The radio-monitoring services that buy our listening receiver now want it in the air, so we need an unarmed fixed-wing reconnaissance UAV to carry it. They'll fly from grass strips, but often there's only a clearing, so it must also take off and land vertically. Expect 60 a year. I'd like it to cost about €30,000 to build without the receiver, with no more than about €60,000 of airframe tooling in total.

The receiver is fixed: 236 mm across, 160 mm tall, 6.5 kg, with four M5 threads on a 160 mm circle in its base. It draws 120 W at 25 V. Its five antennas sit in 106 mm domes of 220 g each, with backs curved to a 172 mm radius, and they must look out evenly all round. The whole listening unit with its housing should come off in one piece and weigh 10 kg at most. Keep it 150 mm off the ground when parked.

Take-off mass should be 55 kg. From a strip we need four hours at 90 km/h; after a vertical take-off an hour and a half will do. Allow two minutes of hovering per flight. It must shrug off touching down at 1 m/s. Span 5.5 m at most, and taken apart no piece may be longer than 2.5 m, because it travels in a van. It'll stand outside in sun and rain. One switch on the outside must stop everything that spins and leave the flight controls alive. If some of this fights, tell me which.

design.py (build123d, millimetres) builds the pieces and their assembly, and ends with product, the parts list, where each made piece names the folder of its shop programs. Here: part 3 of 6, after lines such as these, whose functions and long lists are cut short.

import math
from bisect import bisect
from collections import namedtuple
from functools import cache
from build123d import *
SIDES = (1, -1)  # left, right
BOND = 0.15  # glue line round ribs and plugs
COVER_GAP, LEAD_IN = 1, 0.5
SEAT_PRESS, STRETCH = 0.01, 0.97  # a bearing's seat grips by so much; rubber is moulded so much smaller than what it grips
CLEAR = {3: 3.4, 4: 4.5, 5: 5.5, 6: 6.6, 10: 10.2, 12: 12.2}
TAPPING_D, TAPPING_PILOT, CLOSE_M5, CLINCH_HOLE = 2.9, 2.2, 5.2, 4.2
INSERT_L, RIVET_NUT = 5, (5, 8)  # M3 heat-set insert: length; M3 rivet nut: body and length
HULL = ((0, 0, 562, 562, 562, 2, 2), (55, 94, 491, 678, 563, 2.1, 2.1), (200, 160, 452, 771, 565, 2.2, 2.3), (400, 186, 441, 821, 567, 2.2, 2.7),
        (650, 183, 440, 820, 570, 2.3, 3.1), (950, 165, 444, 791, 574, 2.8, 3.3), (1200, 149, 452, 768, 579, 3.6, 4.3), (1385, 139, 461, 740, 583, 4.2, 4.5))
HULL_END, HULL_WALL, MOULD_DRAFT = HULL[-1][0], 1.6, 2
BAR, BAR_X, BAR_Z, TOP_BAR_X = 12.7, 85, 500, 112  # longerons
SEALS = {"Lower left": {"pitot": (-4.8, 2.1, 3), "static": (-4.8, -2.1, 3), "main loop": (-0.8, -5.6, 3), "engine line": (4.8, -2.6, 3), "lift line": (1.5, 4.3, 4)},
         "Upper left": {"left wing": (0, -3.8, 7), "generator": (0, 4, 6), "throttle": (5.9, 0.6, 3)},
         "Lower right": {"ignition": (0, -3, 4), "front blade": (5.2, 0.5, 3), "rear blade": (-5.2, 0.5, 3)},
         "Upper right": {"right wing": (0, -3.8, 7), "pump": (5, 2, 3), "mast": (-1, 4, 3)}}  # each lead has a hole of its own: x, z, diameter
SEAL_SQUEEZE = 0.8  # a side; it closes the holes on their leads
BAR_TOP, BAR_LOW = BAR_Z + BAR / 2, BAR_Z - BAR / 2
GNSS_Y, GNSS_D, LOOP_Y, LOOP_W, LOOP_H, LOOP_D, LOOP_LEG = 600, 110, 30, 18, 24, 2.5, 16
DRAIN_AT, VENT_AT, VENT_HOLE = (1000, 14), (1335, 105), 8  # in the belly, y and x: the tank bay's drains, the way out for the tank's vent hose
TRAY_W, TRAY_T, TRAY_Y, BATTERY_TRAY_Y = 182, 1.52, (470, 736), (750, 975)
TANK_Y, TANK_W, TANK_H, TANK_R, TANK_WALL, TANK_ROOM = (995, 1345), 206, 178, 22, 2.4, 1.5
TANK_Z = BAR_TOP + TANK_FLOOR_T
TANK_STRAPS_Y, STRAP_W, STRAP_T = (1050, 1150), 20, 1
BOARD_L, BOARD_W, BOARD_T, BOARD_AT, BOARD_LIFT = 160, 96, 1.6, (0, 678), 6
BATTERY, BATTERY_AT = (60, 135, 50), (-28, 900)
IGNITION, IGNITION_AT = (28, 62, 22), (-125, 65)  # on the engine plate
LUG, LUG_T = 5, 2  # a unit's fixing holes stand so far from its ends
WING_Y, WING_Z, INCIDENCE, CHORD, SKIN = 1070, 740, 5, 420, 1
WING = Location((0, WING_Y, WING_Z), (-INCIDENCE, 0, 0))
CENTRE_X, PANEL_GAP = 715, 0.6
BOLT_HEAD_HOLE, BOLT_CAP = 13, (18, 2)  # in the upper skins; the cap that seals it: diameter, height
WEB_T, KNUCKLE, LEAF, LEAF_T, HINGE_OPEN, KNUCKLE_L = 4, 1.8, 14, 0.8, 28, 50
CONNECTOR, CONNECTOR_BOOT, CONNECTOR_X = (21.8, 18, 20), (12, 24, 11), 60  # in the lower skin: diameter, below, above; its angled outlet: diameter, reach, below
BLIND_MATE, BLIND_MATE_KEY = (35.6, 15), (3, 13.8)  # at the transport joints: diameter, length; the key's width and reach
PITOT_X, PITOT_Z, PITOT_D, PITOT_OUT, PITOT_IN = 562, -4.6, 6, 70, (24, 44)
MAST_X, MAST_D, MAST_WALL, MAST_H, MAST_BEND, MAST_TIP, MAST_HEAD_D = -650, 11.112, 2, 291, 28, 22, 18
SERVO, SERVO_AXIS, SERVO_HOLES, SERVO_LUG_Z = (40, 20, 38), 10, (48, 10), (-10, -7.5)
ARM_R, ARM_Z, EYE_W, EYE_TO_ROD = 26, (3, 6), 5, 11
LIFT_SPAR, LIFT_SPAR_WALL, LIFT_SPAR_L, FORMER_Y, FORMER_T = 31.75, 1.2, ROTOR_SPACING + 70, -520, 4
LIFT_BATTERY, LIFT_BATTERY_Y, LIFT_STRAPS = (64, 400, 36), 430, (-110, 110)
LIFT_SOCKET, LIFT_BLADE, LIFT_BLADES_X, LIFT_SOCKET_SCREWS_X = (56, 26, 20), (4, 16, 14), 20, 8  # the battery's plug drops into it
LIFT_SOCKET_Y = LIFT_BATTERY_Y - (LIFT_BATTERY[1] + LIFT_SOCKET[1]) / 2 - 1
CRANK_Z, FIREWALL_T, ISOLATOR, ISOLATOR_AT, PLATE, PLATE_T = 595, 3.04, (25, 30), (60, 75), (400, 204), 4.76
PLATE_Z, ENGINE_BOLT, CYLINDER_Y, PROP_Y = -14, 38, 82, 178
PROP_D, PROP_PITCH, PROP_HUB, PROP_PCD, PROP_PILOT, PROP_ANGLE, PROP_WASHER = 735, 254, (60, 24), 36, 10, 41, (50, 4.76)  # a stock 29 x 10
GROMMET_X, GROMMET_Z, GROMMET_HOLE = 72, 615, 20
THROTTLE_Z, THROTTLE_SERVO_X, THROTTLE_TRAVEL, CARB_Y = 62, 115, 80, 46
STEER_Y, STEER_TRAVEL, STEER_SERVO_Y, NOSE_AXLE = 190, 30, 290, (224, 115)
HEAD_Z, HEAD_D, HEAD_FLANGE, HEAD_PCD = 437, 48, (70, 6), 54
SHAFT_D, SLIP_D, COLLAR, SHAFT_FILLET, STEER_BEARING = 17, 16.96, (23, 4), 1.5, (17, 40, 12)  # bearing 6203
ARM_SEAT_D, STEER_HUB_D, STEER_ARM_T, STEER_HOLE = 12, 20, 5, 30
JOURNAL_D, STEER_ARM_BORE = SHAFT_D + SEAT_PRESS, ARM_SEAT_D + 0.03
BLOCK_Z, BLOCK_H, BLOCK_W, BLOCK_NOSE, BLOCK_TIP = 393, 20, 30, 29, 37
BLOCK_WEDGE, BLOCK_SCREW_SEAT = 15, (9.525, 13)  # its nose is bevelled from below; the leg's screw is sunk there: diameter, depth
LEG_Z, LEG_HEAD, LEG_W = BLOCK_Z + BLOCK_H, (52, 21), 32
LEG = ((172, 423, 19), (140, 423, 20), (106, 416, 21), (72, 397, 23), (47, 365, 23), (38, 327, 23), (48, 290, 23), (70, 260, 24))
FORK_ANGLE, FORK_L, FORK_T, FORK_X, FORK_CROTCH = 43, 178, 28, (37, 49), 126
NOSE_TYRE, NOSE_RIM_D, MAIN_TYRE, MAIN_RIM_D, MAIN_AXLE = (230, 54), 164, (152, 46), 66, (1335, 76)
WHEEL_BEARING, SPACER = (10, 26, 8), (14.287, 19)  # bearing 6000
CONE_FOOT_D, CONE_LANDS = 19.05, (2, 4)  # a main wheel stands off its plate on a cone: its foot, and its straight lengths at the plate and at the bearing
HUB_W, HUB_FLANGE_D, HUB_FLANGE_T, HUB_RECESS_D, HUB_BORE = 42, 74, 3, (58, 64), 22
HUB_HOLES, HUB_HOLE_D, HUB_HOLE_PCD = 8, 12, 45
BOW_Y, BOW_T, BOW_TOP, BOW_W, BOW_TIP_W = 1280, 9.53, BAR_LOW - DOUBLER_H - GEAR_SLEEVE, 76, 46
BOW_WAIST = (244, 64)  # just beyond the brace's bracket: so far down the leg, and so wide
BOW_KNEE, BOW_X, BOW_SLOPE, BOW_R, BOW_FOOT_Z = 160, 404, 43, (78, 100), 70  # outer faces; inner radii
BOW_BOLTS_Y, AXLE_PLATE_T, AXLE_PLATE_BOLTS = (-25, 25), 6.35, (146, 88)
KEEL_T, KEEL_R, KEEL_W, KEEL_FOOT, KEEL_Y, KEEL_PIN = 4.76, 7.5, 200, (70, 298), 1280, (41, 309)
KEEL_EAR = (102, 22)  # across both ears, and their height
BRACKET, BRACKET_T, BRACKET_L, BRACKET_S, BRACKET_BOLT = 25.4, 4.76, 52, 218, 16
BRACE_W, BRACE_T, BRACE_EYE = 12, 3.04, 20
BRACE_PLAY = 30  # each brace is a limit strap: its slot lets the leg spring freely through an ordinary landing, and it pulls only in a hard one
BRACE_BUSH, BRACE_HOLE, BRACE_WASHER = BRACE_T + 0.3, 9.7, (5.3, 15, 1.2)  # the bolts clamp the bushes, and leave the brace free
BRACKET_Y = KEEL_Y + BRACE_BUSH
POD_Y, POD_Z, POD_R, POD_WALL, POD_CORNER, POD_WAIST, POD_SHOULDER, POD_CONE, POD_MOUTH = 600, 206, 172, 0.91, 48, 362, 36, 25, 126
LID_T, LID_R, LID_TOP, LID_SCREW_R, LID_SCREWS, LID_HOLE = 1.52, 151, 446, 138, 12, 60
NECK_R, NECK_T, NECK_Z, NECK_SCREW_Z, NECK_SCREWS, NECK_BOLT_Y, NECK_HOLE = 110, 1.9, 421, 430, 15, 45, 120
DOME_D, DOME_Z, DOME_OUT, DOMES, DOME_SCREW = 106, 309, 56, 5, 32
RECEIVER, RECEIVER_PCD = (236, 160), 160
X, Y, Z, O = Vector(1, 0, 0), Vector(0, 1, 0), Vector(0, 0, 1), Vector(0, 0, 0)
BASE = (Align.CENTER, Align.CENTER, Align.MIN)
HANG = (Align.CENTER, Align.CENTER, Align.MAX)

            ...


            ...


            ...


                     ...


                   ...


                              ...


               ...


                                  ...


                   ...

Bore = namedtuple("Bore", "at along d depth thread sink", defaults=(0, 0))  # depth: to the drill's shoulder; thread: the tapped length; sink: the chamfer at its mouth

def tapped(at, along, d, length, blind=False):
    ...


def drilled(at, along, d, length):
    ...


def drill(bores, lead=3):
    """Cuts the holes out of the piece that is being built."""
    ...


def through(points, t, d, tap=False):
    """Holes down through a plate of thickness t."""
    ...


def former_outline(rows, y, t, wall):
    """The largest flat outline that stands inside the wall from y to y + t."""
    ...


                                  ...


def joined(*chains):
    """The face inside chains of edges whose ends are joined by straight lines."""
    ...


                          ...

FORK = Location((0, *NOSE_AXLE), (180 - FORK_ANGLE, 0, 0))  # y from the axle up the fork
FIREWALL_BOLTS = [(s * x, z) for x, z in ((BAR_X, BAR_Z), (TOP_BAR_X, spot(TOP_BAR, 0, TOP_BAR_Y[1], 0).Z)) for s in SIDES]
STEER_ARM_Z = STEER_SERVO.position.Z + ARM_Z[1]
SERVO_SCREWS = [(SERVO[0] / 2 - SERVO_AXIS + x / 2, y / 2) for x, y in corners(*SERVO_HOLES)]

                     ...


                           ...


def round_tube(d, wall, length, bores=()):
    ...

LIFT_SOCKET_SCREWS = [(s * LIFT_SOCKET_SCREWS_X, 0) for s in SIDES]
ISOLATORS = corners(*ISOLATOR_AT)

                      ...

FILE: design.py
def make_firewall():
    with BuildPart() as wall:
        with BuildSketch():
            add(former_outline(HULL, HULL_END - 1, 1, 0))
            with Locations((0, spot(WING, 0, HULL_END - WING_Y, 0).Z - 9)):
                Rectangle(400, 200, align=(Align.CENTER, Align.MIN), mode=Mode.SUBTRACT)
            with Locations(*FIREWALL_BOLTS, *[(x, CRANK_Z + z) for x, z in ISOLATORS]):
                Circle(CLEAR[6] / 2, mode=Mode.SUBTRACT)
            with Locations(*[(s * GROMMET_X, GROMMET_Z) for s in SIDES]):  # harness, fuel lines
                Circle(GROMMET_HOLE / 2, mode=Mode.SUBTRACT)
        extrude(amount=FIREWALL_T, dir=Z)
        drill(firewall_holes())
    return wall.part


IGNITION_SCREWS = [(IGNITION_AT[0] + y, IGNITION_AT[1]) for _, y in lugs(IGNITION)]


def engine_plate_holes(): return through([(THROTTLE_SERVO_X + x, THROTTLE_Z + z) for x, z in SERVO_SCREWS] + IGNITION_SCREWS, PLATE_T, 3, True)


def make_engine_plate():
    with BuildPart() as plate:
        with BuildSketch():
            with Locations((0, PLATE_Z)):
                RectangleRounded(*PLATE, 60)
            with Locations(*ISOLATORS, *corners(ENGINE_BOLT, ENGINE_BOLT)):
                Circle(CLEAR[6] / 2, mode=Mode.SUBTRACT)
            Circle(32, mode=Mode.SUBTRACT)
            for z, w, h in ((68, 76, 18), (-82, 80, 42)):
                with Locations((0, z)):
                    RectangleRounded(w, h, 6, mode=Mode.SUBTRACT)
            with Locations((THROTTLE_SERVO_X + SERVO[0] / 2 - SERVO_AXIS, THROTTLE_Z)):
                Rectangle(SERVO[0] + 0.6, SERVO[1] + 0.6, mode=Mode.SUBTRACT)
            for x, z, w, h in ((177, -14, 24, 48), (176, 32, 20, 24), (174, -66, 20, 30), (125, -14, 56, 48), (125, -72, 56, 44), (110, 31, 84, 22), (75, -17, 22, 54)):  # cooling air
                with Locations((x, z), (-x, z)):
                    RectangleRounded(w, h, 6, mode=Mode.SUBTRACT)
        extrude(amount=PLATE_T)
        drill(engine_plate_holes())
    return plate.part


PROP_BOLTS = circle_of(6, PROP_PCD / 2)


def make_prop_washer():
    with BuildPart() as washer:
        with BuildSketch():
            Circle(PROP_WASHER[0] / 2)
            Circle(PROP_PILOT / 2 + 0.2, mode=Mode.SUBTRACT)
            with Locations(*PROP_BOLTS):
                Circle(CLEAR[5] / 2, mode=Mode.SUBTRACT)
        extrude(amount=PROP_WASHER[1])
    return washer.part


# ---------------------------------------------------------------- landing gear

def turned(*profile):
    """A solid of revolution about z from (radius, z) corners."""
    with BuildPart() as solid:
        with BuildSketch(Plane.XZ):
            Polygon(*profile, align=None)
        revolve(axis=Axis.Z)
    return solid.part


HEAD_L, HEAD_BORE, HEAD_SEAT_D, HEAD_SEATS = BAR_TOP - HEAD_Z, 35, STEER_BEARING[1] - SEAT_PRESS, (STEER_BEARING[2] + 1, STEER_BEARING[2])
def head_holes(): return [tapped((x, y, HEAD_L), -Z, 5, HEAD_FLANGE[1]) for x, y in circle_of(4, HEAD_PCD / 2, 45)]


def make_steering_head():
    seat_r, rim, flange, (low, high) = HEAD_SEAT_D / 2, HEAD_D / 2, HEAD_FLANGE[0] / 2, HEAD_SEATS
    with BuildPart() as head:
        add(turned((seat_r + LEAD_IN, 0), (rim - LEAD_IN, 0), (rim, LEAD_IN), (rim, HEAD_L - HEAD_FLANGE[1]), (flange, HEAD_L - HEAD_FLANGE[1]), (flange, HEAD_L),
                   (seat_r + LEAD_IN, HEAD_L), (seat_r, HEAD_L - LEAD_IN), (seat_r, HEAD_L - high), (HEAD_BORE / 2, HEAD_L - high), (HEAD_BORE / 2, low), (seat_r, low), (seat_r, LEAD_IN)))
        drill(head_holes())
    return head.part


SHAFT_L, COLLAR_Z, BLOCK_BOLT_Z, ARM_PIN_Z = STEER_ARM_Z - BLOCK_Z, BLOCK_H + LEG_HEAD[1], BLOCK_H / 2, STEER_ARM_Z - 11
JOURNAL_Z = BAR_TOP - BLOCK_Z - LEAD_IN  # where the bearings' seat ends, and the arm's begins
def shaft_holes(): return [drilled((SHAFT_D / 2, 0, BLOCK_BOLT_Z), -X, 5.1, SHAFT_D), drilled((0, ARM_SEAT_D / 2, ARM_PIN_Z - BLOCK_Z), -Y, 4, ARM_SEAT_D)]


def make_steering_shaft():
    r, slip, top, collar = JOURNAL_D / 2, SLIP_D / 2, ARM_SEAT_D / 2, COLLAR_Z + COLLAR[1]
    with BuildPart() as shaft:
        with BuildSketch(Plane.XZ) as profile:
            Polygon((0, 0), (slip - LEAD_IN, 0), (slip, LEAD_IN), (slip, COLLAR_Z), (COLLAR[0] / 2, COLLAR_Z), (COLLAR[0] / 2, collar), (r, collar), (r, JOURNAL_Z - LEAD_IN), (r - LEAD_IN, JOURNAL_Z),
                    (top, JOURNAL_Z), (top, SHAFT_L - LEAD_IN), (top - LEAD_IN, SHAFT_L), (0, SHAFT_L), align=None)
            fillet(profile.vertices().sort_by_distance((slip, COLLAR_Z, 0))[0], SHAFT_FILLET)
        revolve(axis=Axis.Z)
        drill(shaft_holes())
    return shaft.part


STEER_ARM_H = STEER_ARM_Z - BAR_TOP - 0.1
def steering_arm_holes(): return [tapped((ARM_R, 0, 0), -Z, 3, STEER_ARM_T), drilled((0, STEER_HUB_D / 2, ARM_PIN_Z - STEER_ARM_Z), -Y, 4, STEER_HUB_D)]


def lever_outline(hub, tip, length):
    """Two circles and their tangents, along +x."""
    a = math.degrees(math.acos((hub - tip) / length))
    with BuildSketch() as outline:
        with BuildLine():
            CenterArc((0, 0), hub, a, 360 - 2 * a)
            CenterArc((length, 0), tip, -a, 2 * a)
            for s in SIDES:
                Line((hub * cos(a), s * hub * sin(a)), (length + tip * cos(a), s * tip * sin(a)))
        make_face()
    return outline.sketch


def steering_arm_outline(): return lever_outline(STEER_HUB_D / 2 + 1, 5, ARM_R)


def make_steering_arm():
    with BuildPart() as arm:
        extrude(steering_arm_outline(), STEER_ARM_T, dir=-Z)
        Cylinder(STEER_HUB_D / 2, STEER_ARM_H, align=HANG)
        drill([Bore(Vector(0, 0, -STEER_ARM_H), Z, STEER_ARM_BORE, STEER_ARM_H + 1, sink=LEAD_IN), *steering_arm_holes()])
    return arm.part


def block_outline():
    with BuildSketch() as outline:
        Polygon((-BLOCK_W / 2, BLOCK_W / 2), (-BLOCK_W / 2, -12), (-7, -BLOCK_TIP), (7, -BLOCK_TIP), (BLOCK_W / 2, -12), (BLOCK_W / 2, BLOCK_W / 2), align=None)
        fillet(outline.vertices(), 6)
    return outline.sketch


def block_holes(): return [drilled((BLOCK_W / 2, 0, BLOCK_BOLT_Z), -X, 5.1, BLOCK_W)]


def make_steering_block():
    with BuildPart() as block:
        extrude(block_outline(), BLOCK_H, dir=Z)
        split(bisect_by=Plane((0, -BLOCK_TIP, BLOCK_WEDGE), z_dir=(0, 1, 1)))
        with Locations((0, -BLOCK_NOSE, 0)):
            Cylinder(BLOCK_SCREW_SEAT[0] / 2, BLOCK_SCREW_SEAT[1], align=BASE, mode=Mode.SUBTRACT)
        drill([Bore(Vector(0, 0, BLOCK_H), -Z, SHAFT_D, BLOCK_H + 1, sink=LEAD_IN), *through([(0, -BLOCK_NOSE)], BLOCK_H, CLOSE_M5), *block_holes()])
    return block.part


def leg_holes():
    return [Bore(Vector(0, STEER_Y, LEG_Z + LEG_HEAD[1]), -Z, SHAFT_D, LEG_HEAD[1] + 1, sink=SHAFT_FILLET), tapped((0, STEER_Y - BLOCK_NOSE, LEG_Z), Z, 5, 14, True), drilled((FORK_X[1] + 1, *NOSE_AXLE), -X, CLEAR[10], 2 * FORK_X[1] + 2)]


@cache
def leg_casting():
    inner, outer = FORK_X
    with BuildPart() as fork:
        with BuildSketch():
            with BuildLine():
                Polyline((inner, FORK_CROTCH - inner), (inner, 0), (outer, 0), (outer, 88))
                shoulder = JernArc((outer, 88), (0, 1), 50, 52)
                neck = TangentArc(shoulder @ 1, (LEG_W / 2, FORK_L - 20), tangent=shoulder % 1)
                Line(neck @ 1, (LEG_W / 2, FORK_L))
                RadiusArc((inner, FORK_CROTCH - inner), (0, FORK_CROTCH), -inner)
                mirror(about=Plane.YZ)
                Line((LEG_W / 2, FORK_L), (-LEG_W / 2, FORK_L))
            make_face()
        extrude(amount=FORK_T / 2, both=True)
        fillet([e for e in fork.edges() if abs(e.center().Z) > FORK_T / 2 - 0.1 and 0.1 < e.center().Y < FORK_L - 0.1], 5)
    stations = [Vector(0, y, z) for y, z, _ in LEG] + [spot(FORK, 0, FORK_L, 0)]
    spine = Edge.make_spline(stations, [-Y, -way(FORK, Y)])
    with BuildPart() as leg:
        for p, t in zip(stations, [t for *_, t in LEG] + [FORK_T]):
            with BuildSketch(Plane(p, x_dir=X, z_dir=spine.tangent_at(p))):
                RectangleRounded(LEG_W, t, 5)
        loft()
        add(fork.part.moved(FORK))
        with Locations(*[wheel_frame(s * (inner + outer + 0.5) / 2, NOSE_AXLE) for s in SIDES]):
            Cylinder(FORK_T / 2 + 1.5, outer - inner + 1.5)
        with BuildSketch(Location((0, STEER_Y, LEG_Z), (0, 0, -90))):
            add(lever_outline(LEG_HEAD[0] / 2, LEG_W / 2 + 1, BLOCK_NOSE))
        extrude(amount=LEG_HEAD[1])
    return leg.part


def make_nose_leg():
    with BuildPart() as leg:
        add(leg_casting())
        drill(leg_holes())
    return leg.part


def make_axle_spacer(): return round_tube(SPACER[0], (SPACER[0] - CLEAR[10]) / 2, SPACER[1])


def make_axle_cone():
    bore, foot, (d, length) = CLEAR[10] / 2, CONE_FOOT_D / 2, SPACER
    return turned((bore, 0), (foot, 0), (foot, CONE_LANDS[0]), (d / 2, length - CONE_LANDS[1]), (d / 2, length), (bore, length))


HUB_SEAT, HUB_SEAT_D = SPACER[1] / 2, WHEEL_BEARING[1] - SEAT_PRESS


def make_main_hub():
    half, face = HUB_W / 2, HUB_SEAT + WHEEL_BEARING[2]
    side = [(HUB_BORE / 2, HUB_SEAT), (HUB_SEAT_D / 2, HUB_SEAT), (HUB_SEAT_D / 2, face - LEAD_IN), (HUB_SEAT_D / 2 + LEAD_IN, face), (HUB_RECESS_D[0] / 2, face), (HUB_RECESS_D[1] / 2, half),
            (HUB_FLANGE_D / 2, half), (HUB_FLANGE_D / 2, half - HUB_FLANGE_T), (MAIN_RIM_D / 2, half - HUB_FLANGE_T)]
    with BuildPart() as hub:
        add(turned(*side, *((r, -z) for r, z in reversed(side))))
        drill(hub_holes())
    return hub.part


def hub_holes(): return [drilled((x, y, HUB_SEAT + WHEEL_BEARING[2]), -Z, HUB_HOLE_D, 2 * (HUB_SEAT + WHEEL_BEARING[2])) for x, y in circle_of(HUB_HOLES, HUB_HOLE_PCD / 2)]


BOW_KNEE_Z = BOW_TOP - (BOW_X - BOW_KNEE) * tan(BOW_SLOPE)
BOW_SLANT = Location((BOW_KNEE, BOW_Y, BOW_TOP), (0, BOW_SLOPE, 0))  # x down the left leg's upper face
BOW_STRAIGHT = ((BOW_R[0] + BOW_T) * tan(BOW_SLOPE / 2), (BOW_X - BOW_KNEE) / cos(BOW_SLOPE) - (BOW_R[1] + BOW_T) * tan(45 - BOW_SLOPE / 2))  # where that face is flat


def bow_holes():
    slant = [drilled(spot(BOW_SLANT, BRACKET_S + s * BRACKET_BOLT, BRACKET_Y + BRACKET / 2 + 2 - BOW_Y, 0), -way(BOW_SLANT, Z), CLEAR[5], BOW_T) for s in SIDES]
    left = [*(drilled((BAR_X, BOW_Y + y, BOW_TOP), -Z, CLEAR[6], BOW_T) for y in BOW_BOLTS_Y), *slant, *(drilled((BOW_X, BOW_Y, z), -X, CLEAR[6], BOW_T) for z in AXLE_PLATE_BOLTS)]
    return left + mirrored(left)


def make_gear_bow():
    with BuildPart() as bow:
        with BuildSketch(Plane.XZ.offset(-BOW_Y)) as profile:
            inner_knee, inner_z = BOW_KNEE - BOW_T * tan(BOW_SLOPE / 2), BOW_KNEE_Z - BOW_T * tan(45 - BOW_SLOPE / 2)
            Polygon((0, BOW_TOP - BOW_T), (inner_knee, BOW_TOP - BOW_T), (BOW_X - BOW_T, inner_z), (BOW_X - BOW_T, BOW_FOOT_Z), (BOW_X, BOW_FOOT_Z), (BOW_X, BOW_KNEE_Z), (BOW_KNEE, BOW_TOP), (0, BOW_TOP), align=None)
            for x, z, r in ((inner_knee, BOW_TOP - BOW_T, BOW_R[0]), (BOW_KNEE, BOW_TOP, BOW_R[0] + BOW_T), (BOW_X - BOW_T, inner_z, BOW_R[1]), (BOW_X, BOW_KNEE_Z, BOW_R[1] + BOW_T)):
                fillet(profile.vertices().sort_by_distance((x, z, 0))[0], r)
        extrude(amount=BOW_W / 2, both=True)
        with BuildSketch(BOW_SLANT):  # the legs taper along their straight part
            for s in SIDES:
                points = [(BOW_STRAIGHT[0], s * BOW_W / 2), (BOW_WAIST[0], s * BOW_WAIST[1] / 2), (BOW_STRAIGHT[1], s * BOW_TIP_W / 2), (700, s * BOW_TIP_W / 2), (700, s * BOW_W), (BOW_STRAIGHT[0], s * BOW_W)]
                Polygon(*points[::s], align=None)
        extrude(amount=200, both=True, mode=Mode.SUBTRACT)
        mirror(about=Plane.YZ)
        drill(bow_holes())
    return bow.part


def axle_plate_holes(): return through([(BOW_Y, z) for z in AXLE_PLATE_BOLTS], AXLE_PLATE_T, CLEAR[6]) + through([MAIN_AXLE], AXLE_PLATE_T, CLEAR[10])


def make_axle_plate():
    with BuildPart() as plate:
        with BuildSketch() as outline:
            Polygon((BOW_Y - 15, AXLE_PLATE_BOLTS[1] - 18), (MAIN_AXLE[0] + 26, MAIN_AXLE[1] - 22), (MAIN_AXLE[0] + 14, MAIN_AXLE[1] + 22), (BOW_Y + 10, AXLE_PLATE_BOLTS[0] + 15), (BOW_Y - 15, AXLE_PLATE_BOLTS[0] + 15), align=None)
            fillet(outline.vertices(), 11)
        extrude(amount=AXLE_PLATE_T)
        drill(axle_plate_holes())
    return plate.part


KEEL_TOP, KEEL_FRONT = BOW_TOP - BOW_T, BOW_Y - BOW_W / 2


def keel_web():
    """Its outline below the bend, as it stands."""
    top = KEEL_TOP - KEEL_R - KEEL_T
    with BuildSketch() as web:
        ear = KEEL_FOOT[1] + KEEL_EAR[1]
        left = [(KEEL_EAR[0] / 2, KEEL_FOOT[1]), (KEEL_EAR[0] / 2, ear), (KEEL_FOOT[0] / 2, ear), (KEEL_W / 2 - 20, top - 18), (KEEL_W / 2, top - 10), (KEEL_W / 2, top)]
        Polygon(*left, *((-x, z) for x, z in reversed(left)), align=None)
        fillet(web.vertices().filter_by(lambda v: v.Y < ear + 1), 6)
        with Locations(*[(s * KEEL_PIN[0], KEEL_PIN[1]) for s in SIDES]):
            Circle(CLOSE_M5 / 2, mode=Mode.SUBTRACT)
    return web.sketch


def keel_flange():
    with BuildSketch() as flange:
        with Locations((0, KEEL_FRONT)):
            Rectangle(KEEL_W, KEEL_Y - KEEL_R - KEEL_T - KEEL_FRONT, align=(Align.CENTER, Align.MIN))
        fillet(flange.vertices().group_by(Axis.Y)[0], 6)
        with Locations(*[(s * BAR_X, BOW_Y + BOW_BOLTS_Y[0]) for s in SIDES]):
            Circle(CLEAR[6] / 2, mode=Mode.SUBTRACT)
    return flange.sketch


def make_gear_keel():
    with BuildPart() as keel:
        extrude(keel_flange().moved(Pos(0, 0, KEEL_TOP)), KEEL_T, dir=-Z)
        with BuildSketch(Plane.YZ):
            with Locations((KEEL_Y - KEEL_R - KEEL_T, KEEL_TOP - KEEL_R - KEEL_T)):
                Circle(KEEL_R + KEEL_T)
                Circle(KEEL_R, mode=Mode.SUBTRACT)
                Rectangle(KEEL_R + KEEL_T, KEEL_R + KEEL_T, align=(Align.MIN, Align.MIN), mode=Mode.INTERSECT)
        extrude(amount=KEEL_W / 2, both=True)
        extrude(keel_web().moved(across(KEEL_Y)), KEEL_T, dir=-Y)
    return keel.part


BRACKET_PIN = 17
BRACKETS = [Location((s * BOW_KNEE, BRACKET_Y, BOW_TOP), (0, s * BOW_SLOPE, 0)) * Location((s * BRACKET_S, 0, -BOW_T), (0, 180, 0)) for s in SIDES]
BRACE_ENDS = [(Vector(s * KEEL_PIN[0], BRACKET_Y, KEEL_PIN[1]), spot(b, 0, 0, BRACKET_PIN)) for s, b in zip(SIDES, BRACKETS)]
BRACE_L = (BRACE_ENDS[0][1] - BRACE_ENDS[0][0]).length


def bracket_holes():
    return [*(drilled((s * BRACKET_BOLT, BRACKET / 2 + 2, 0), Z, CLEAR[5], BRACKET_T) for s in SIDES), drilled((0, 0, BRACKET_PIN), Y, CLOSE_M5, BRACKET_T)]


def make_brace_bracket():
    with BuildPart() as bracket:
        with BuildSketch(Plane.YZ):
            Polygon((0, 0), (BRACKET, 0), (BRACKET, BRACKET_T), (BRACKET_T, BRACKET_T), (BRACKET_T, BRACKET), (0, BRACKET), align=None)
        extrude(amount=BRACKET_L / 2, both=True)
        drill(bracket_holes())
    return bracket.part


def make_brace():
    with BuildPart() as brace:
        with BuildSketch() as outline:
            with Locations((BRACE_L / 2, 0)):
                Rectangle(BRACE_L, BRACE_W)
            with Locations((-BRACE_PLAY / 2, 0)):
                SlotCenterToCenter(BRACE_PLAY, BRACE_EYE)
            with Locations((BRACE_L, 0)):
                Circle(BRACE_EYE / 2)
            fillet(outline.vertices().filter_by(lambda v: abs(abs(v.Y) - BRACE_W / 2) < 0.01), BRACE_EYE)
            with Locations((-BRACE_PLAY / 2, 0)):
                SlotCenterToCenter(BRACE_PLAY, BRACE_HOLE, mode=Mode.SUBTRACT)
            with Locations((BRACE_L, 0)):
                Circle(BRACE_HOLE / 2, mode=Mode.SUBTRACT)
        extrude(amount=BRACE_T)
    return brace.part


# ---------------------------------------------------------------- receiver pod

def cone_z(r): return POD_WAIST + POD_SHOULDER * cos(POD_CONE) + (POD_R - POD_SHOULDER * (1 - sin(POD_CONE)) - r) * tan(POD_CONE)


def spun(line, t):
    """The sheet of thickness t that lies outside a line in the plane y = 0."""
    with BuildPart() as solid:
        with BuildSketch(Plane.XZ):
            with BuildLine():
                add(line)
                offset(amount=t, side=Side.RIGHT)
            make_face()
        revolve(axis=Axis.Z)
    return solid.part


def tub_line():
    r, low, corner, shoulder = POD_R - POD_WALL, POD_Z + POD_WALL, POD_CORNER - POD_WALL, POD_SHOULDER - POD_WALL
    with BuildLine() as line:
        Line((4, low), (r - corner, low))
        JernArc((r - corner, low), (1, 0), corner, 90)
        Line((r, low + corner), (r, POD_WAIST))
        top = JernArc((r, POD_WAIST), (0, 1), shoulder, 90 - POD_CONE)
        PolarLine(top @ 1, ((top @ 1).X - POD_MOUTH) / cos(POD_CONE), 180 - POD_CONE)
    return Wire(line.edges())


LID_NECK_R = NECK_R - NECK_T - BOND - LID_T  # inside


def lid_line():
    with BuildLine() as line:
        FilletPolyline((LID_R, cone_z(LID_R)), (LID_NECK_R, cone_z(LID_NECK_R)), (LID_NECK_R, LID_TOP), (LID_HOLE / 2, LID_TOP), radius=5)
    return Wire(line.edges())


def neck_line():
    with BuildLine() as line:
        FilletPolyline((NECK_R - NECK_T, NECK_Z), (NECK_R - NECK_T, BAR_LOW - NECK_T), (NECK_HOLE / 2, BAR_LOW - NECK_T), radius=4)
    return Wire(line.edges())


def radial(angle, r, z, lean=90): return Rot(0, 0, angle - 90) * Pos(r, 0, z) * Rot(0, lean, 0)  # angle from straight ahead; z points outward


DOME_SEATS = [radial(360 * (k + 0.5) / DOMES, POD_R, DOME_Z) for k in range(DOMES)]
LID_SEATS = [radial(360 * k / LID_SCREWS, LID_SCREW_R, cone_z(LID_SCREW_R), POD_CONE) for k in range(LID_SCREWS)]
NECK_SEATS = [radial(360 * k / NECK_SCREWS, NECK_R, NECK_SCREW_Z) for k in range(NECK_SCREWS)]
RECEIVER_SCREWS, NECK_BOLTS = circle_of(4, RECEIVER_PCD / 2, 45), corners(BAR_X, NECK_BOLT_Y)


def tub_holes():
    return [*(skin_hole(p * Pos(x, 0, 0), d, 4) for p in DOME_SEATS for x, d in ((-DOME_SCREW, CLEAR[4]), (0, 16), (DOME_SCREW, CLEAR[4]))),
            *(skin_hole(p, CLEAR[4], 3) for p in LID_SEATS), *(drilled((x, y, POD_Z), Z, CLEAR[5], POD_WALL) for x, y in RECEIVER_SCREWS)]


def lid_holes():
    return [*(skin_hole(p * Pos(0, 0, LID_T), CLEAR[4], 4) for p in LID_SEATS), *(skin_hole(p * Pos(0, 0, -NECK_T - BOND), CLEAR[4], 4) for p in NECK_SEATS)]


def neck_holes(): return [*(skin_hole(p, CLEAR[4], 4) for p in NECK_SEATS), *(drilled((x, y, BAR_LOW), -Z, CLEAR[5], NECK_T) for x, y in NECK_BOLTS)]


def spun_piece(line, t, bores):
    with BuildPart() as piece:
        add(spun(line, t))
        drill(bores, 1)
    return piece.part


def make_pod_tub(): return spun_piece(tub_line(), POD_WALL, tub_holes())
def make_pod_lid(): return spun_piece(lid_line(), LID_T, lid_holes())
def make_pod_neck(): return spun_piece(neck_line(), NECK_T, neck_holes())


# ---------------------------------------------------------------- standard parts

CAP_HEAD = {3: (5.5, 2.5), 4: (7, 3), 5: (8.5, 4), 6: (10, 5), 10: (16, 8)}  # ISO 4762: head, key
BUTTON_HEAD = {3: (5.7, 1.65, 2), 4: (7.6, 2.2, 2.5), 5: (9.5, 2.75, 3), 6: (10.5, 3.3, 4)}  # ISO 7380: head, height, key
LOCKNUT = {5: (8, 4.7, 6.2), 6: (10, 5.2, 7), 10: (16, 8.4, 11.4)}  # ISO 7040: flats, hexagon, height
INNER_RING = {10: 15.1, 17: 24.4}
WASHER, THIN_NUT, JAM_NUT, CLINCH_NUT, CROSS_PIN = (6.4, 12, 1.6), (18, 6), (5.5, 2.4), (6.3, 1.5, 0.9), (4, 20)
CAP, BUTTON, TAPPING = "ISO4762", "ISO7380", "TAPPING"
SCREWS = {
    "Cover screw": (BUTTON, 4, 10), "Belly screw": (BUTTON, 4, 10), "Tray screw": (BUTTON, 4, 12), "Unit screw": (CAP, 3, 6), "Board screw": (CAP, 3, 12), "Post screw": (BUTTON, 4, 10), "Strut bolt": (BUTTON, 5, 35),
    "Firewall bolt": (CAP, 6, 16),
    "Head screw": (CAP, 5, 12), "Block bolt": (CAP, 5, 40), "Leg screw": (CAP, 5, 20), "Nose axle": (CAP, 10, 130), "Main axle": (CAP, 10, 80), "Gear bolt": (CAP, 6, 65),
    "Axle plate bolt": (BUTTON, 6, 25), "Bracket bolt": (BUTTON, 5, 25), "Brace bolt": (BUTTON, 5, 20), "Front wing bolt": (CAP, 6, 90), "Rear wing bolt": (CAP, 6, 60), "Lock bolt": (CAP, 6, 12),
    "Boom bolt": (CAP, 5, 60), "Hatch screw": (BUTTON, 3, 8), "Lug screw": (TAPPING, TAPPING_D, 13), "Servo screw": (CAP, 3, 6), "Isolator screw": (BUTTON, 6, 12), "Engine bolt": (CAP, 6, 16),
    "Rocker screw": (CAP, 4, 20), "Flange screw": (CAP, 5, 16), "Propeller bolt": (CAP, 5, 40), "Motor screw": (CAP, 4, 10), "Mount bolt": (CAP, 5, 45), "Pylon bolt": (CAP, 5, 45),
    "Lift boom bolt": (CAP, 6, 80), "Hood screw": (BUTTON, 3, 6), "Battery cover screw": (BUTTON, 3, 6),
    "Neck bolt": (CAP, 5, 12), "Neck screw": (BUTTON, 4, 10), "Lid screw": (BUTTON, 4, 10), "Dome screw": (BUTTON, 4, 8), "Receiver screw": (BUTTON, 5, 10)}


def hexagon(flats, z0, z1):
    with BuildPart() as solid:
        with BuildSketch(Plane.XY.offset(z0)):
            RegularPolygon(flats / 2, 6, major_radius=False)
        extrude(amount=z1 - z0)
    return solid.part


def rod_between(a, b, d): return Solid.make_cylinder(d / 2, (Vector(b) - Vector(a)).length, Plane(Vector(a), z_dir=Vector(b) - Vector(a)))
def thread_hole(at, along, d, length): return Bore(Vector(at), Vector(along), d, length, length)


@cache
def make_screw(kind, d, length):
    head, high, key = (5.5, 2.4, 0) if kind == TAPPING else BUTTON_HEAD[d] if kind == BUTTON else (CAP_HEAD[d][0], d, CAP_HEAD[d][1])
    tip = (0.3, 0.8 * d) if kind == TAPPING else (d / 2 - 0.4, 0.4)
    with BuildPart() as screw:
        with BuildSketch(Plane.XZ):
            with BuildLine():
                rim = (head / 2, high * {CAP: 0.9, BUTTON: 0.15, TAPPING: 0.5}[kind])
                top = (head * {CAP: 0.45, BUTTON: 0.22, TAPPING: 0.32}[kind], high)
                Polyline(top, (0, high), (0, -length), (tip[0], -length), (d / 2, tip[1] - length), (d / 2, 0), (head / 2, 0), rim)
                SagittaArc(rim, top, -0.03 * head) if kind != CAP else Line(rim, top)
            make_face()
        revolve(axis=Axis.Z)
        if key:
            add(hexagon(key, 0.45 * high, high), mode=Mode.SUBTRACT)
        else:
            with Locations((0, 0, high), Location((0, 0, high), (0, 0, 90))):
                Box(3, 0.7, 2.6, mode=Mode.SUBTRACT)
    return screw.part


def make_locknut(d):
    flats, low, high = LOCKNUT[d]
    with BuildPart() as nut:
        add(hexagon(flats, 0, low))
        Cylinder(0.46 * flats, high, align=BASE)
        Hole(d / 2)
    return nut.part


def make_thin_nut():
    with BuildPart() as nut:
        add(hexagon(THIN_NUT[0], 0, THIN_NUT[1]))
        add(turned((0, 0), (THIN_NUT[0] / 2, 0), (THIN_NUT[0] / 2 + 3, 2), (THIN_NUT[0] / 2 + 3, THIN_NUT[1] - 2), (THIN_NUT[0] / 2, THIN_NUT[1]), (0, THIN_NUT[1])), mode=Mode.INTERSECT)
        Hole(6)
    return nut.part


def make_jam_nut():
    with BuildPart() as nut:
        add(hexagon(JAM_NUT[0], 0, JAM_NUT[1]))
        Hole(1.5)
    return nut.part


def make_washer(bore, d, t): return round_tube(d, (d - bore) / 2, t)
def make_insert(): return turned((1.5, 0), (1.5, -INSERT_L), (2, -INSERT_L), (2, 0))
def make_clinch_nut(): return turned((1.5, -CLINCH_NUT[2]), (CLINCH_HOLE / 2, -CLINCH_NUT[2]), (CLINCH_HOLE / 2, 0), (CLINCH_NUT[0] / 2, 0), (CLINCH_NUT[0] / 2, CLINCH_NUT[1]), (1.5, CLINCH_NUT[1]))
def make_rivet_nut(): return turned((1.5, 0), (1.5, -RIVET_NUT[1]), (RIVET_NUT[0] / 2, -RIVET_NUT[1]), (RIVET_NUT[0] / 2, -LEAD_IN), (RIVET_NUT[0] / 2 + LEAD_IN, 0))  # without the bulge that setting raises
def make_cross_pin(): return round_tube(CROSS_PIN[0] + 0.04, 0.8, CROSS_PIN[1])  # 4.4 when free; as squeezed and without its slit
def make_rod(length): return turned((0, 0), (0, -length), (1.5, -length), (1.5, 0))

def make_inner_ring(bore, _, width):
    r, outer = bore / 2, INNER_RING[bore] / 2
    return turned((r + 0.3, 0), (outer, 0), (outer, width), (r + 0.3, width), (r, width - 0.3), (r, 0.3))


def make_outer_ring(bore, d, width):
    inner, lip = INNER_RING[bore] / 2 + 0.1, d / 2 - 2.4
    return turned((inner, 0.3), (lip, 0.3), (lip, 0), (d / 2 - 0.3, 0), (d / 2, 0.3), (d / 2, width - 0.3), (d / 2 - 0.3, width), (lip, width), (lip, width - 0.3), (inner, width - 0.3))


# ---------------------------------------------------------------- bought units

ANCHOR, SHANK, ROD_END, LINK_THREAD, SPACER_D = (14, 1, 7, 6), 14, (9, 17, 8), 3, 6
CASE_R, CASE_L, HEAD_X, ROCKER_X, ROCKER, CYLINDER_STAGGER = 42, 118, (142, 184), 208, (58, 124, -22), 7
SILENCER, SILENCER_AT, TAILPIPE, EXHAUST_X = (56, 170), (117, -126), ((0, -189), (-49, -239)), 163
FLANGE_T, FLANGE_SCREW, CARB, PLUG_D = 5, 20, (30, 32, 34), 10
LIFT_NUT, LIFT_SHAFT = (30, 18), (8, 21)


def make_anchor_nut():
    base, t, boss, high = ANCHOR
    return turned((2, 0), (base / 2, 0), (base / 2, t), (boss / 2, t), (boss / 2, high), (2, high))


def make_grommet(holes=((0, 0, GROMMET_HOLE - 4.4),), neck=GROMMET_HOLE / 2 / STRETCH):
    """With one wide hole it only guards the leads; with a hole that grips each lead it seals."""
    lip = GROMMET_HOLE / 2 + 1.5
    with BuildPart() as grommet:
        add(turned((0, -3), (neck - 1, -3), (neck + 0.4, 0), (neck, 0), (neck, FIREWALL_T), (lip, FIREWALL_T), (lip, FIREWALL_T + 2), (0, FIREWALL_T + 2)))
        for x, y, d in holes:
            with Locations((x, y)):
                Hole(d / 2)
    return grommet.part


def make_cable_seal(name): return make_grommet(SEALS[name].values(), GROMMET_HOLE / 2 + SEAL_SQUEEZE)


def make_bolt_cap():
    neck, (d, high), bore = BOLT_HEAD_HOLE / 2 / STRETCH, BOLT_CAP, BOLT_HEAD_HOLE / 2 - 0.8
    return turned((bore, -2), (neck - 0.3, -2), (neck + 0.3, -SKIN - 0.2), (neck, -SKIN - 0.2), (neck, 0), (d / 2, 0), (neck, high), (0, high), (0, high - 0.8), (bore, high - 0.8))


def make_connector():
    (r, below, above), (d, reach, level) = (CONNECTOR[0] / 2, *CONNECTOR[1:]), CONNECTOR_BOOT
    with BuildPart() as connector:
        add(turned((0, -below), (r, -below), (r, -2), (r + 2, -2), (r + 2, -0.1), (r, -0.1), (r, above), (0, above)))
        add(rod_between((0, 0, -level), (reach, 0, -level), d))
    return connector.part


def make_joint_socket():
    (d, length), (key, reach) = BLIND_MATE, BLIND_MATE_KEY
    with BuildPart() as socket:
        add(turned((0, -length), (d / 2, -length), (d / 2, 0), (13, 0), (12, -1), (12, -8), (0, -8)))
        with BuildSketch(Plane.YZ):  # the keyway, with a wide mouth
            Polygon((-key / 2 - 0.2, -8), (key / 2 + 0.2, -8), (key / 2 + 0.2, -2), (key / 2 + 2, 0), (-key / 2 - 2, 0), (-key / 2 - 0.2, -2), align=None)
        extrude(amount=reach + 0.2, mode=Mode.SUBTRACT)
    return socket.part


def make_joint_plug():
    # It is bonded in while it is mated and the joint's bolt is home, which clocks it
    (d, length), (key, reach) = BLIND_MATE, BLIND_MATE_KEY
    with BuildPart() as plug:
        add(turned((0, -7), (10.8, -7), (11.8, -6), (11.8, PANEL_GAP), (d / 2, PANEL_GAP), (d / 2, PANEL_GAP + length), (0, PANEL_GAP + length)))
        with Locations((reach / 2, 0, PANEL_GAP)):
            Box(reach, key, 6, align=HANG)
    return plug.part


def make_board_spacer(): return round_tube(SPACER_D, (SPACER_D - 3.2) / 2, BOARD_LIFT)


def make_unit(size):
    """A cased unit on two lugs, with its socket on top."""
    with BuildPart() as unit:
        Box(*size, align=BASE)
        fillet(unit.edges().filter_by(Axis.Z), 3)
        with BuildSketch():
            SlotCenterToCenter(size[1] + 2 * LUG, 2 * LUG, rotation=90)
            with Locations(*lugs(size)):
                Circle(CLEAR[3] / 2, mode=Mode.SUBTRACT)
        extrude(amount=LUG_T)
        with Locations((0, 0, size[2])):
            Box(size[0] / 2, size[1] / 2, 2, align=BASE)
    return unit.part


def make_battery(size):
    with BuildPart() as pack:
        Box(*size, align=BASE)
        fillet(pack.edges().filter_by(Axis.Y), 4)
    return pack.part


LIFT_BLADES = [(s * LIFT_BLADES_X, 0, LIFT_SOCKET[2]) for s in SIDES]


def make_lift_battery():
    """Its plug stands out in front, with the blades downward; no lead is handled to fit or remove it."""
    with BuildPart() as pack:
        add(make_battery(LIFT_BATTERY))
        with Locations((0, LIFT_SOCKET_Y - LIFT_BATTERY_Y, 0.1)):
            with Locations((0, 1, LIFT_SOCKET[2])):
                Box(LIFT_SOCKET[0], LIFT_SOCKET[1] + 2, LIFT_BATTERY[2] - LIFT_SOCKET[2] - 2, align=BASE)
            with Locations(*LIFT_BLADES):
                Box(*LIFT_BLADE, align=HANG)
    return pack.part


def make_lift_socket():
    with BuildPart() as socket:
        Box(*LIFT_SOCKET, align=BASE)
        fillet(socket.edges().filter_by(Axis.Z), 2)
        with Locations(*LIFT_BLADES):
            Box(*(size + 0.4 for size in LIFT_BLADE), align=HANG, mode=Mode.SUBTRACT)
        with Locations(*[(x, y, LIFT_SOCKET[2]) for x, y in LIFT_SOCKET_SCREWS]):
            CounterBoreHole(CLEAR[3] / 2, 3.5, LIFT_SOCKET[2] - LUG_T)
    return socket.part


def make_strap(rounds):
    """Drawn tight round (x, z, radius) corners of the left half, from the bottom up. A radius of 0 is a sharp corner."""
    left = [(x, z, r) if r else (x - 0.7, z + 0.7, 1) for x, z, r in rounds]
    ring = left + [(-x, z, r) for x, z, r in reversed(left)]
    leave = [math.degrees(math.atan2(b[1] - a[1], b[0] - a[0]) - math.acos((a[2] - b[2]) / math.dist(a[:2], b[:2]))) for a, b in zip(ring, ring[1:] + ring[:1])]

    def outline(t):
        return joined(*([Edge.make_three_point_arc(*(Vector(x + (r + t) * cos(a), 0, z + (r + t) * sin(a)) for a in (start, start + (end - start) % 360 / 2, end)))]
                        for (x, z, r), start, end in zip(ring, leave[-1:] + leave, leave)))
    with BuildPart() as strap:
        extrude(outline(STRAP_T), STRAP_W / 2, dir=Y, both=True)
        extrude(outline(0), STRAP_W, dir=Y, both=True, mode=Mode.SUBTRACT)
    return strap.part


def make_tank_strap(): return make_strap([(BAR_X + BAR / 2, BAR_LOW, 0), *((TANK_W / 2 - TANK_R, TANK_Z + z, TANK_R) for z in (TANK_R, TANK_H - TANK_R))])
def make_battery_strap(): return make_strap([(BATTERY[0] / 2, -TRAY_T, 0), (BATTERY[0] / 2 - 4, BATTERY[2] - 4, 4)])
def make_lift_strap(): return make_strap([(LIFT_SPAR / 2, -LIFT_SPAR, 0), *((LIFT_BATTERY[0] / 2 - 4, z, 4) for z in (4, LIFT_BATTERY[2] - 4))])
def make_tank_fitting(): return turned((2, -8), (5.5, -8), (7.4, -TANK_WALL - 0.1), (6.6, -TANK_WALL - 0.1), (6.6, 0), (9, 0), (9, 3), (3, 3), (3, 16), (2, 16))
def make_vent_valve(): return turned((3 * STRETCH, 3.1), (8, 3.1), (8, 30), (3, 30), (3, 40), (2, 40), (2, 16.1), (3 * STRETCH, 16.1))


def panel_fitting(*outside):
    """An M12 x 1 shank, and what stands outside the skin as (radius, height) corners."""
    return turned((0, -SHANK), (6, -SHANK), (6, 0), *outside, (0, outside[-1][1]))


def make_filler(): return panel_fitting((10, 0), (10, 5), (7.5, 5), (7.5, 12), (10, 13), (10, 28), (8, 30))
def make_stop_switch(): return panel_fitting((11, 0), (11, 4), (8, 4), (8, 16), (7, 18))
def make_starter_plug(): return panel_fitting((10, 0), (10, 3), (7, 3), (7, 10), (6, 11))
def make_gnss_antenna(): return panel_fitting((12, 0), (12, 0.5), (GNSS_D / 2, 0.5), (GNSS_D / 2, 3), (GNSS_D / 2 - 8, 6), (GNSS_D / 4, 7))


def make_blade_antenna():
    with BuildPart() as antenna:
        add(panel_fitting((10, 0), (10, 2)))
        with BuildSketch(Plane.XZ):
            Polygon((-10, 2), (10, 2), (12, 15), (46, 21), (46, 24), (-8, 24), align=None)
        extrude(amount=2.5, both=True)
    return antenna.part


def make_pitot():
    end = -PITOT_IN[1] - 10
    with BuildPart() as tube:
        add(turned((1, end), (PITOT_D / 2, end), (PITOT_D / 2, PITOT_OUT - 4), (1.6, PITOT_OUT), (1, PITOT_OUT)))
        for s in SIDES:  # the static ports and their passages
            drill([Bore(Vector(2 * s, 0, end), Z, 1, PITOT_OUT - end - 24), Bore(Vector(s * PITOT_D / 2, 0, PITOT_OUT - 26), -s * X, 0.8, 1)], 1)
    return tube.part


def make_pitot_cover():
    with BuildPart() as cover:
        add(turned((STRETCH * PITOT_D / 2, -34), (6, -34), (6, 2), (4, 4), (0, 4), (0, 0), (STRETCH * PITOT_D / 2, 0)))
        with BuildSketch(Plane.XY.offset(-8)):  # its ring and tag
            with Locations((0, -17)):
                Circle(13)
                Circle(11, mode=Mode.SUBTRACT)
            Polygon((-4, -29), (-11, -56), (-11, -68), (11, -68), (11, -56), (4, -29), align=None)
        extrude(amount=1.5)
    return cover.part


def make_mast_bush():
    # Keeps the coax off the edge of the mast's foot
    r, bore = MAST_D / 2 - 0.1, (MAST_D / 2 - MAST_WALL) / STRETCH
    return turned((2.8, -1), (r, -1), (r, 0), (bore, 0), (bore, 6), (1.9, 6), (1.9, 0))


def make_vent_bush():
    # Keeps the vent hose off the edge of its hole
    neck, lip, bore = VENT_HOLE / 2 / STRETCH, VENT_HOLE / 2 + 1.5, 2.5
    return turned((bore, -4), (neck, -4), (neck, 0), (lip, 0), (lip, 1.5), (bore, 1.5))


def make_mast_head():
    with BuildPart() as head:
        add(turned((MAST_D / 2 + 0.1, -12), (MAST_HEAD_D / 2, -12), (MAST_HEAD_D / 2, 8), (0, 8), (0, 0), (MAST_D / 2 + 0.1, 0)))
        fillet(head.edges().group_by(Axis.Z)[-1], 5)
    return head.part


def make_servo():
    with BuildPart() as case:
        with Locations((SERVO[0] / 2 - SERVO_AXIS, 0, 0)):
            Box(*SERVO, align=HANG)
            fillet(case.edges().filter_by(Axis.Z), 1.5)
            with Locations((0, 0, SERVO_LUG_Z[0])):
                Box(SERVO_HOLES[0] + 7, SERVO[1] - 2, SERVO_LUG_Z[1] - SERVO_LUG_Z[0], align=BASE)
        with Locations(*SERVO_SCREWS):
            Hole(CLEAR[3] / 2)
        Cylinder(3.05, 8, align=HANG, mode=Mode.SUBTRACT)
    return case.part


def lever_holes(): return [thread_hole((ARM_R, 0, ARM_Z[1]), -Z, 3, ARM_Z[1] - ARM_Z[0])]


def make_lever(shaft):
    """A servo's or the carburettor's arm on its shaft, which runs between two heights."""
    with BuildPart() as lever:
        extrude(lever_outline(6, 4, ARM_R).moved(Pos(0, 0, ARM_Z[0])), ARM_Z[1] - ARM_Z[0], dir=Z)
        add(rod_between((0, 0, shaft[0]), (0, 0, shaft[1]), 6))
        drill(lever_holes())
    return lever.part


def make_servo_arm(): return make_lever((-7.95, ARM_Z[1]))
def make_throttle_lever(): return make_lever((ARM_Z[0], CARB_Y + SERVO_LUG_Z[0] + 9.95))
def rod_end_holes(): return [thread_hole((ROD_END[1], 0, EYE_W / 2), -X, 3, ROD_END[2])]


def make_rod_end():
    with BuildPart() as end:
        Cylinder(ROD_END[0] / 2, EYE_W, align=BASE)
        add(rod_between((0, 0, EYE_W / 2), (ROD_END[1], 0, EYE_W / 2), EYE_W - 0.2))
        Hole(2.05)
        drill(rod_end_holes(), 0)
    return end.part


def make_link_screw():
    with BuildPart() as screw:
        add(turned((0, -LINK_THREAD), (1.5, -LINK_THREAD), (1.5, 0), (2, 0), (2, EYE_W + 0.2), (3.5, EYE_W + 0.2), (3.5, EYE_W + 2.7), (0, EYE_W + 2.7)))
        add(hexagon(2.5, EYE_W + 1, EYE_W + 3), mode=Mode.SUBTRACT)
    return screw.part


def make_hinge_leaf(length, moving):
    """Half a continuous hinge along x. The fixed half carries the pin."""
    count = 2 * round(length / KNUCKLE_L / 2) + 1
    side, pitch = 1 if moving else -1, length / count
    with BuildPart() as leaf:
        with Locations(Rot(HINGE_OPEN if moving else 0, 0, 0)):
            with Locations((0, side * (KNUCKLE - LEAF_T / 2), -KNUCKLE - 0.4)):
                Box(length, LEAF_T, LEAF - KNUCKLE - 0.4, align=HANG)
            with Locations(*[((k + 0.5) * pitch - length / 2, 0, 0) for k in range(moving, count, 2)]):
                Cylinder(KNUCKLE - 0.02, pitch - 0.2, rotation=(0, 90, 0))
                with Locations((0, side * (KNUCKLE - LEAF_T / 2), 0)):
                    Box(pitch - 0.2, LEAF_T, KNUCKLE + 0.4, align=HANG)
        Cylinder(0.85 if moving else 0.8, length - 0.2, rotation=(0, 90, 0), mode=Mode.SUBTRACT if moving else Mode.ADD)
    return leaf.part


def isolator_holes(): return [thread_hole((0, 0, 0), Z, 6, 11), thread_hole((0, 0, ISOLATOR[1]), -Z, 6, 11)]


def make_isolator():
    with BuildPart() as isolator:
        Cylinder(ISOLATOR[0] / 2, ISOLATOR[1], align=BASE)
        drill(isolator_holes())
    return isolator.part


def cylinder_y(side): return CYLINDER_Y + side * CYLINDER_STAGGER
ROCKERS = [Location((s * HEAD_X[1], cylinder_y(s), ROCKER[2]), (0, s * 90, 0)) for s in SIDES]
ROCKER_SCREWS = [(s * (ROCKER[1] / 2 - 22), 0) for s in SIDES]
PLUGS = [facing((s * EXHAUST_X, cylinder_y(s) + 34, 22), (0, 1, 0)) for s in SIDES]
EXHAUST_Z, CARB_Z = ROCKER[2] - ROCKER[1] / 2, THROTTLE_Z - CARB[2] / 2
EXHAUST_SCREWS = [Vector(s * EXHAUST_X, cylinder_y(s) + d * FLANGE_SCREW, EXHAUST_Z) for s in SIDES for d in SIDES]
CARB_SCREWS = [Vector(s * FLANGE_SCREW, CARB_Y, CARB_Z) for s in SIDES]


def engine_holes():
    return [*(thread_hole((x, 0, z), Y, 6, 14) for x, z in corners(ENGINE_BOLT, ENGINE_BOLT)), *(thread_hole(spot(r, *p), -way(r, Z), 4, 10) for r in ROCKERS for p in ROCKER_SCREWS),
            *(thread_hole(p, Z, 5, 13) for p in EXHAUST_SCREWS), *(thread_hole(p, -Z, 5, 13) for p in CARB_SCREWS)]


def pipe(points, d, bend):
    with BuildPart() as tube:
        with BuildLine() as path:
            FilletPolyline(*points, radius=bend)
        with BuildSketch(Plane(Vector(points[0]), z_dir=Vector(points[1]) - Vector(points[0]))):
            Circle(d / 2)
        sweep(path=path.line)
    return tube.part


def make_engine():
    with BuildPart() as engine:
        with BuildSketch(Plane.XZ):
            RectangleRounded(2 * ENGINE_BOLT + 20, 2 * ENGINE_BOLT + 20, 10)
        extrude(amount=-17)
        add(turned((0, 0), (CASE_R, 0), (CASE_R, CASE_L), (26, CASE_L + 14), (0, CASE_L + 14)).rotate(Axis.X, -90))
        with Locations((0, CARB_Y + 12, CARB_Z)):  # the inlet manifold
            Box(2 * FLANGE_SCREW + 14, 56, 22, align=HANG)
        for s in SIDES:
            y = cylinder_y(s)
            add(rod_between((0, y, 0), (s * HEAD_X[0], y, 0), 54))
            for x in range(62, HEAD_X[0] - 4, 9):  # fins
                add(rod_between((s * x, y, 0), (s * (x + 2), y, 0), 78))
            with BuildSketch(Plane.YZ.offset(s * sum(HEAD_X) / 2)):
                with Locations((y, ROCKER[2])):
                    RectangleRounded(ROCKER[0] + 10, ROCKER[1], 8)
            extrude(amount=(HEAD_X[1] - HEAD_X[0]) / 2, both=True)
            add(pipe([(s * 20, CARB_Y + 28, 35), (s * 44, CARB_Y + 28, 52), (s * 122, y, 52), (s * 156, y, 26)], 15, 20))
            add(rod_between((s * 30, y, -26), (s * HEAD_X[0], y, -58), 12))  # pushrod tube
        for plug in PLUGS:
            add(rod_between(plug.position, spot(plug, 0, 0, 22), PLUG_D))
        add(rod_between((0, 60, 0), (0, CASE_L + 14, 0), 20.1), mode=Mode.SUBTRACT)
        drill(engine_holes(), 0)
    return engine.part


def crank_holes(): return [thread_hole((x, y, 0), -Z, 5, 15) for x, y in PROP_BOLTS]


def make_crankshaft():
    """With the generator's rotor and the propeller's hub; z = 0 on the hub's face."""
    nose = CASE_L + 14 - PROP_Y
    with BuildPart() as shaft:
        add(turned((0, 60.05 - PROP_Y), (10, 60.05 - PROP_Y), (10, nose + 2), (46, nose + 2), (46, nose + 24), (25, nose + 28), (25, 0), (PROP_PILOT / 2, 0),
                   (PROP_PILOT / 2, PROP_HUB[1] + PROP_WASHER[1] + 2), (0, PROP_HUB[1] + PROP_WASHER[1] + 2)))
        drill(crank_holes(), 0)
    return shaft.part


def make_rocker_cover():
    with BuildPart() as cover:
        with BuildSketch():
            RectangleRounded(ROCKER[1], ROCKER[0], 24)
        extrude(amount=ROCKER_X - HEAD_X[1])
        fillet(cover.edges().group_by(Axis.Z)[-1], 16)
        with Locations(*[(x, y, ROCKER_X - HEAD_X[1]) for x, y in ROCKER_SCREWS]):
            CounterBoreHole(CLEAR[4] / 2, 4.5, ROCKER_X - HEAD_X[1] - 12)
    return cover.part


def make_plug_cap(): return turned((STRETCH * PLUG_D / 2, 2), (11, 2), (11, 30), (8, 36), (0, 36), (0, 22), (STRETCH * PLUG_D / 2, 22))


def make_carburettor():
    with BuildPart() as carburettor:
        with Locations((0, CARB_Y, CARB_Z)):
            Box(*CARB, align=BASE)
            Box(2 * FLANGE_SCREW + 12, 16, FLANGE_T, align=BASE)
            Cylinder(13, CARB[2] + 14, align=BASE)
        add(rod_between((0, CARB_Y - CARB[1], THROTTLE_Z), (0, CARB_Y + 10, THROTTLE_Z), 6.1), mode=Mode.SUBTRACT)
        add(rod_between((0, CARB_Y, CARB_Z + CARB[2]), (0, CARB_Y, CARB_Z + 2 * CARB[2]), 20), mode=Mode.SUBTRACT)
        drill([drilled(p, Z, CLEAR[5], FLANGE_T) for p in CARB_SCREWS])
    return carburettor.part


def make_silencer():
    (d, length), (y, z) = SILENCER, SILENCER_AT
    with BuildPart() as silencer:
        add(rod_between((-length / 2, y, z), (length / 2, y, z), d))
        fillet(silencer.edges().filter_by(GeomType.CIRCLE), 8)
        for s in SIDES:
            with Locations((s * EXHAUST_X, cylinder_y(s), EXHAUST_Z)):
                Box(24, 2 * FLANGE_SCREW + 12, FLANGE_T, align=HANG)
            add(pipe([(s * EXHAUST_X, cylinder_y(s), EXHAUST_Z - 1), (s * EXHAUST_X, cylinder_y(s), z + 12), (s * (length / 2 - 8), y, z)], 18, 22))
        add(pipe([(0, y, z), *((x, y, h) for x, h in TAILPIPE)], 24, 30))
        add(rod_between((TAILPIPE[1][0] + 20, y, TAILPIPE[1][1] + 20.4), (TAILPIPE[1][0] - 1, y, TAILPIPE[1][1] - 1), 21), mode=Mode.SUBTRACT)
        drill([drilled(p, -Z, CLEAR[5], FLANGE_T) for p in EXHAUST_SCREWS], 0)
    return silencer.part


BLADE_CHORD, BLADE_WIDEST, BLADE_THICK, BLADE_CAMBER = 0.07, 0.42, 0.085, 0.04  # over the diameter, the radius, the chord and the chord


def blade_section(y, z, chord, t, camber, twist):
    points = [Vector(chord / 2 * cos(a), 0, t / 2 * sin(a) * (1 + 0.35 * cos(a) * math.copysign(1, twist)) + camber * cos(2 * a) / 2) for a in range(0, 360, 30)]
    return Wire([Edge.make_spline([p.rotate(Axis.Y, twist) + Vector(0, y, z) for p in points], periodic=True, parameters=list(range(len(points) + 1)))])
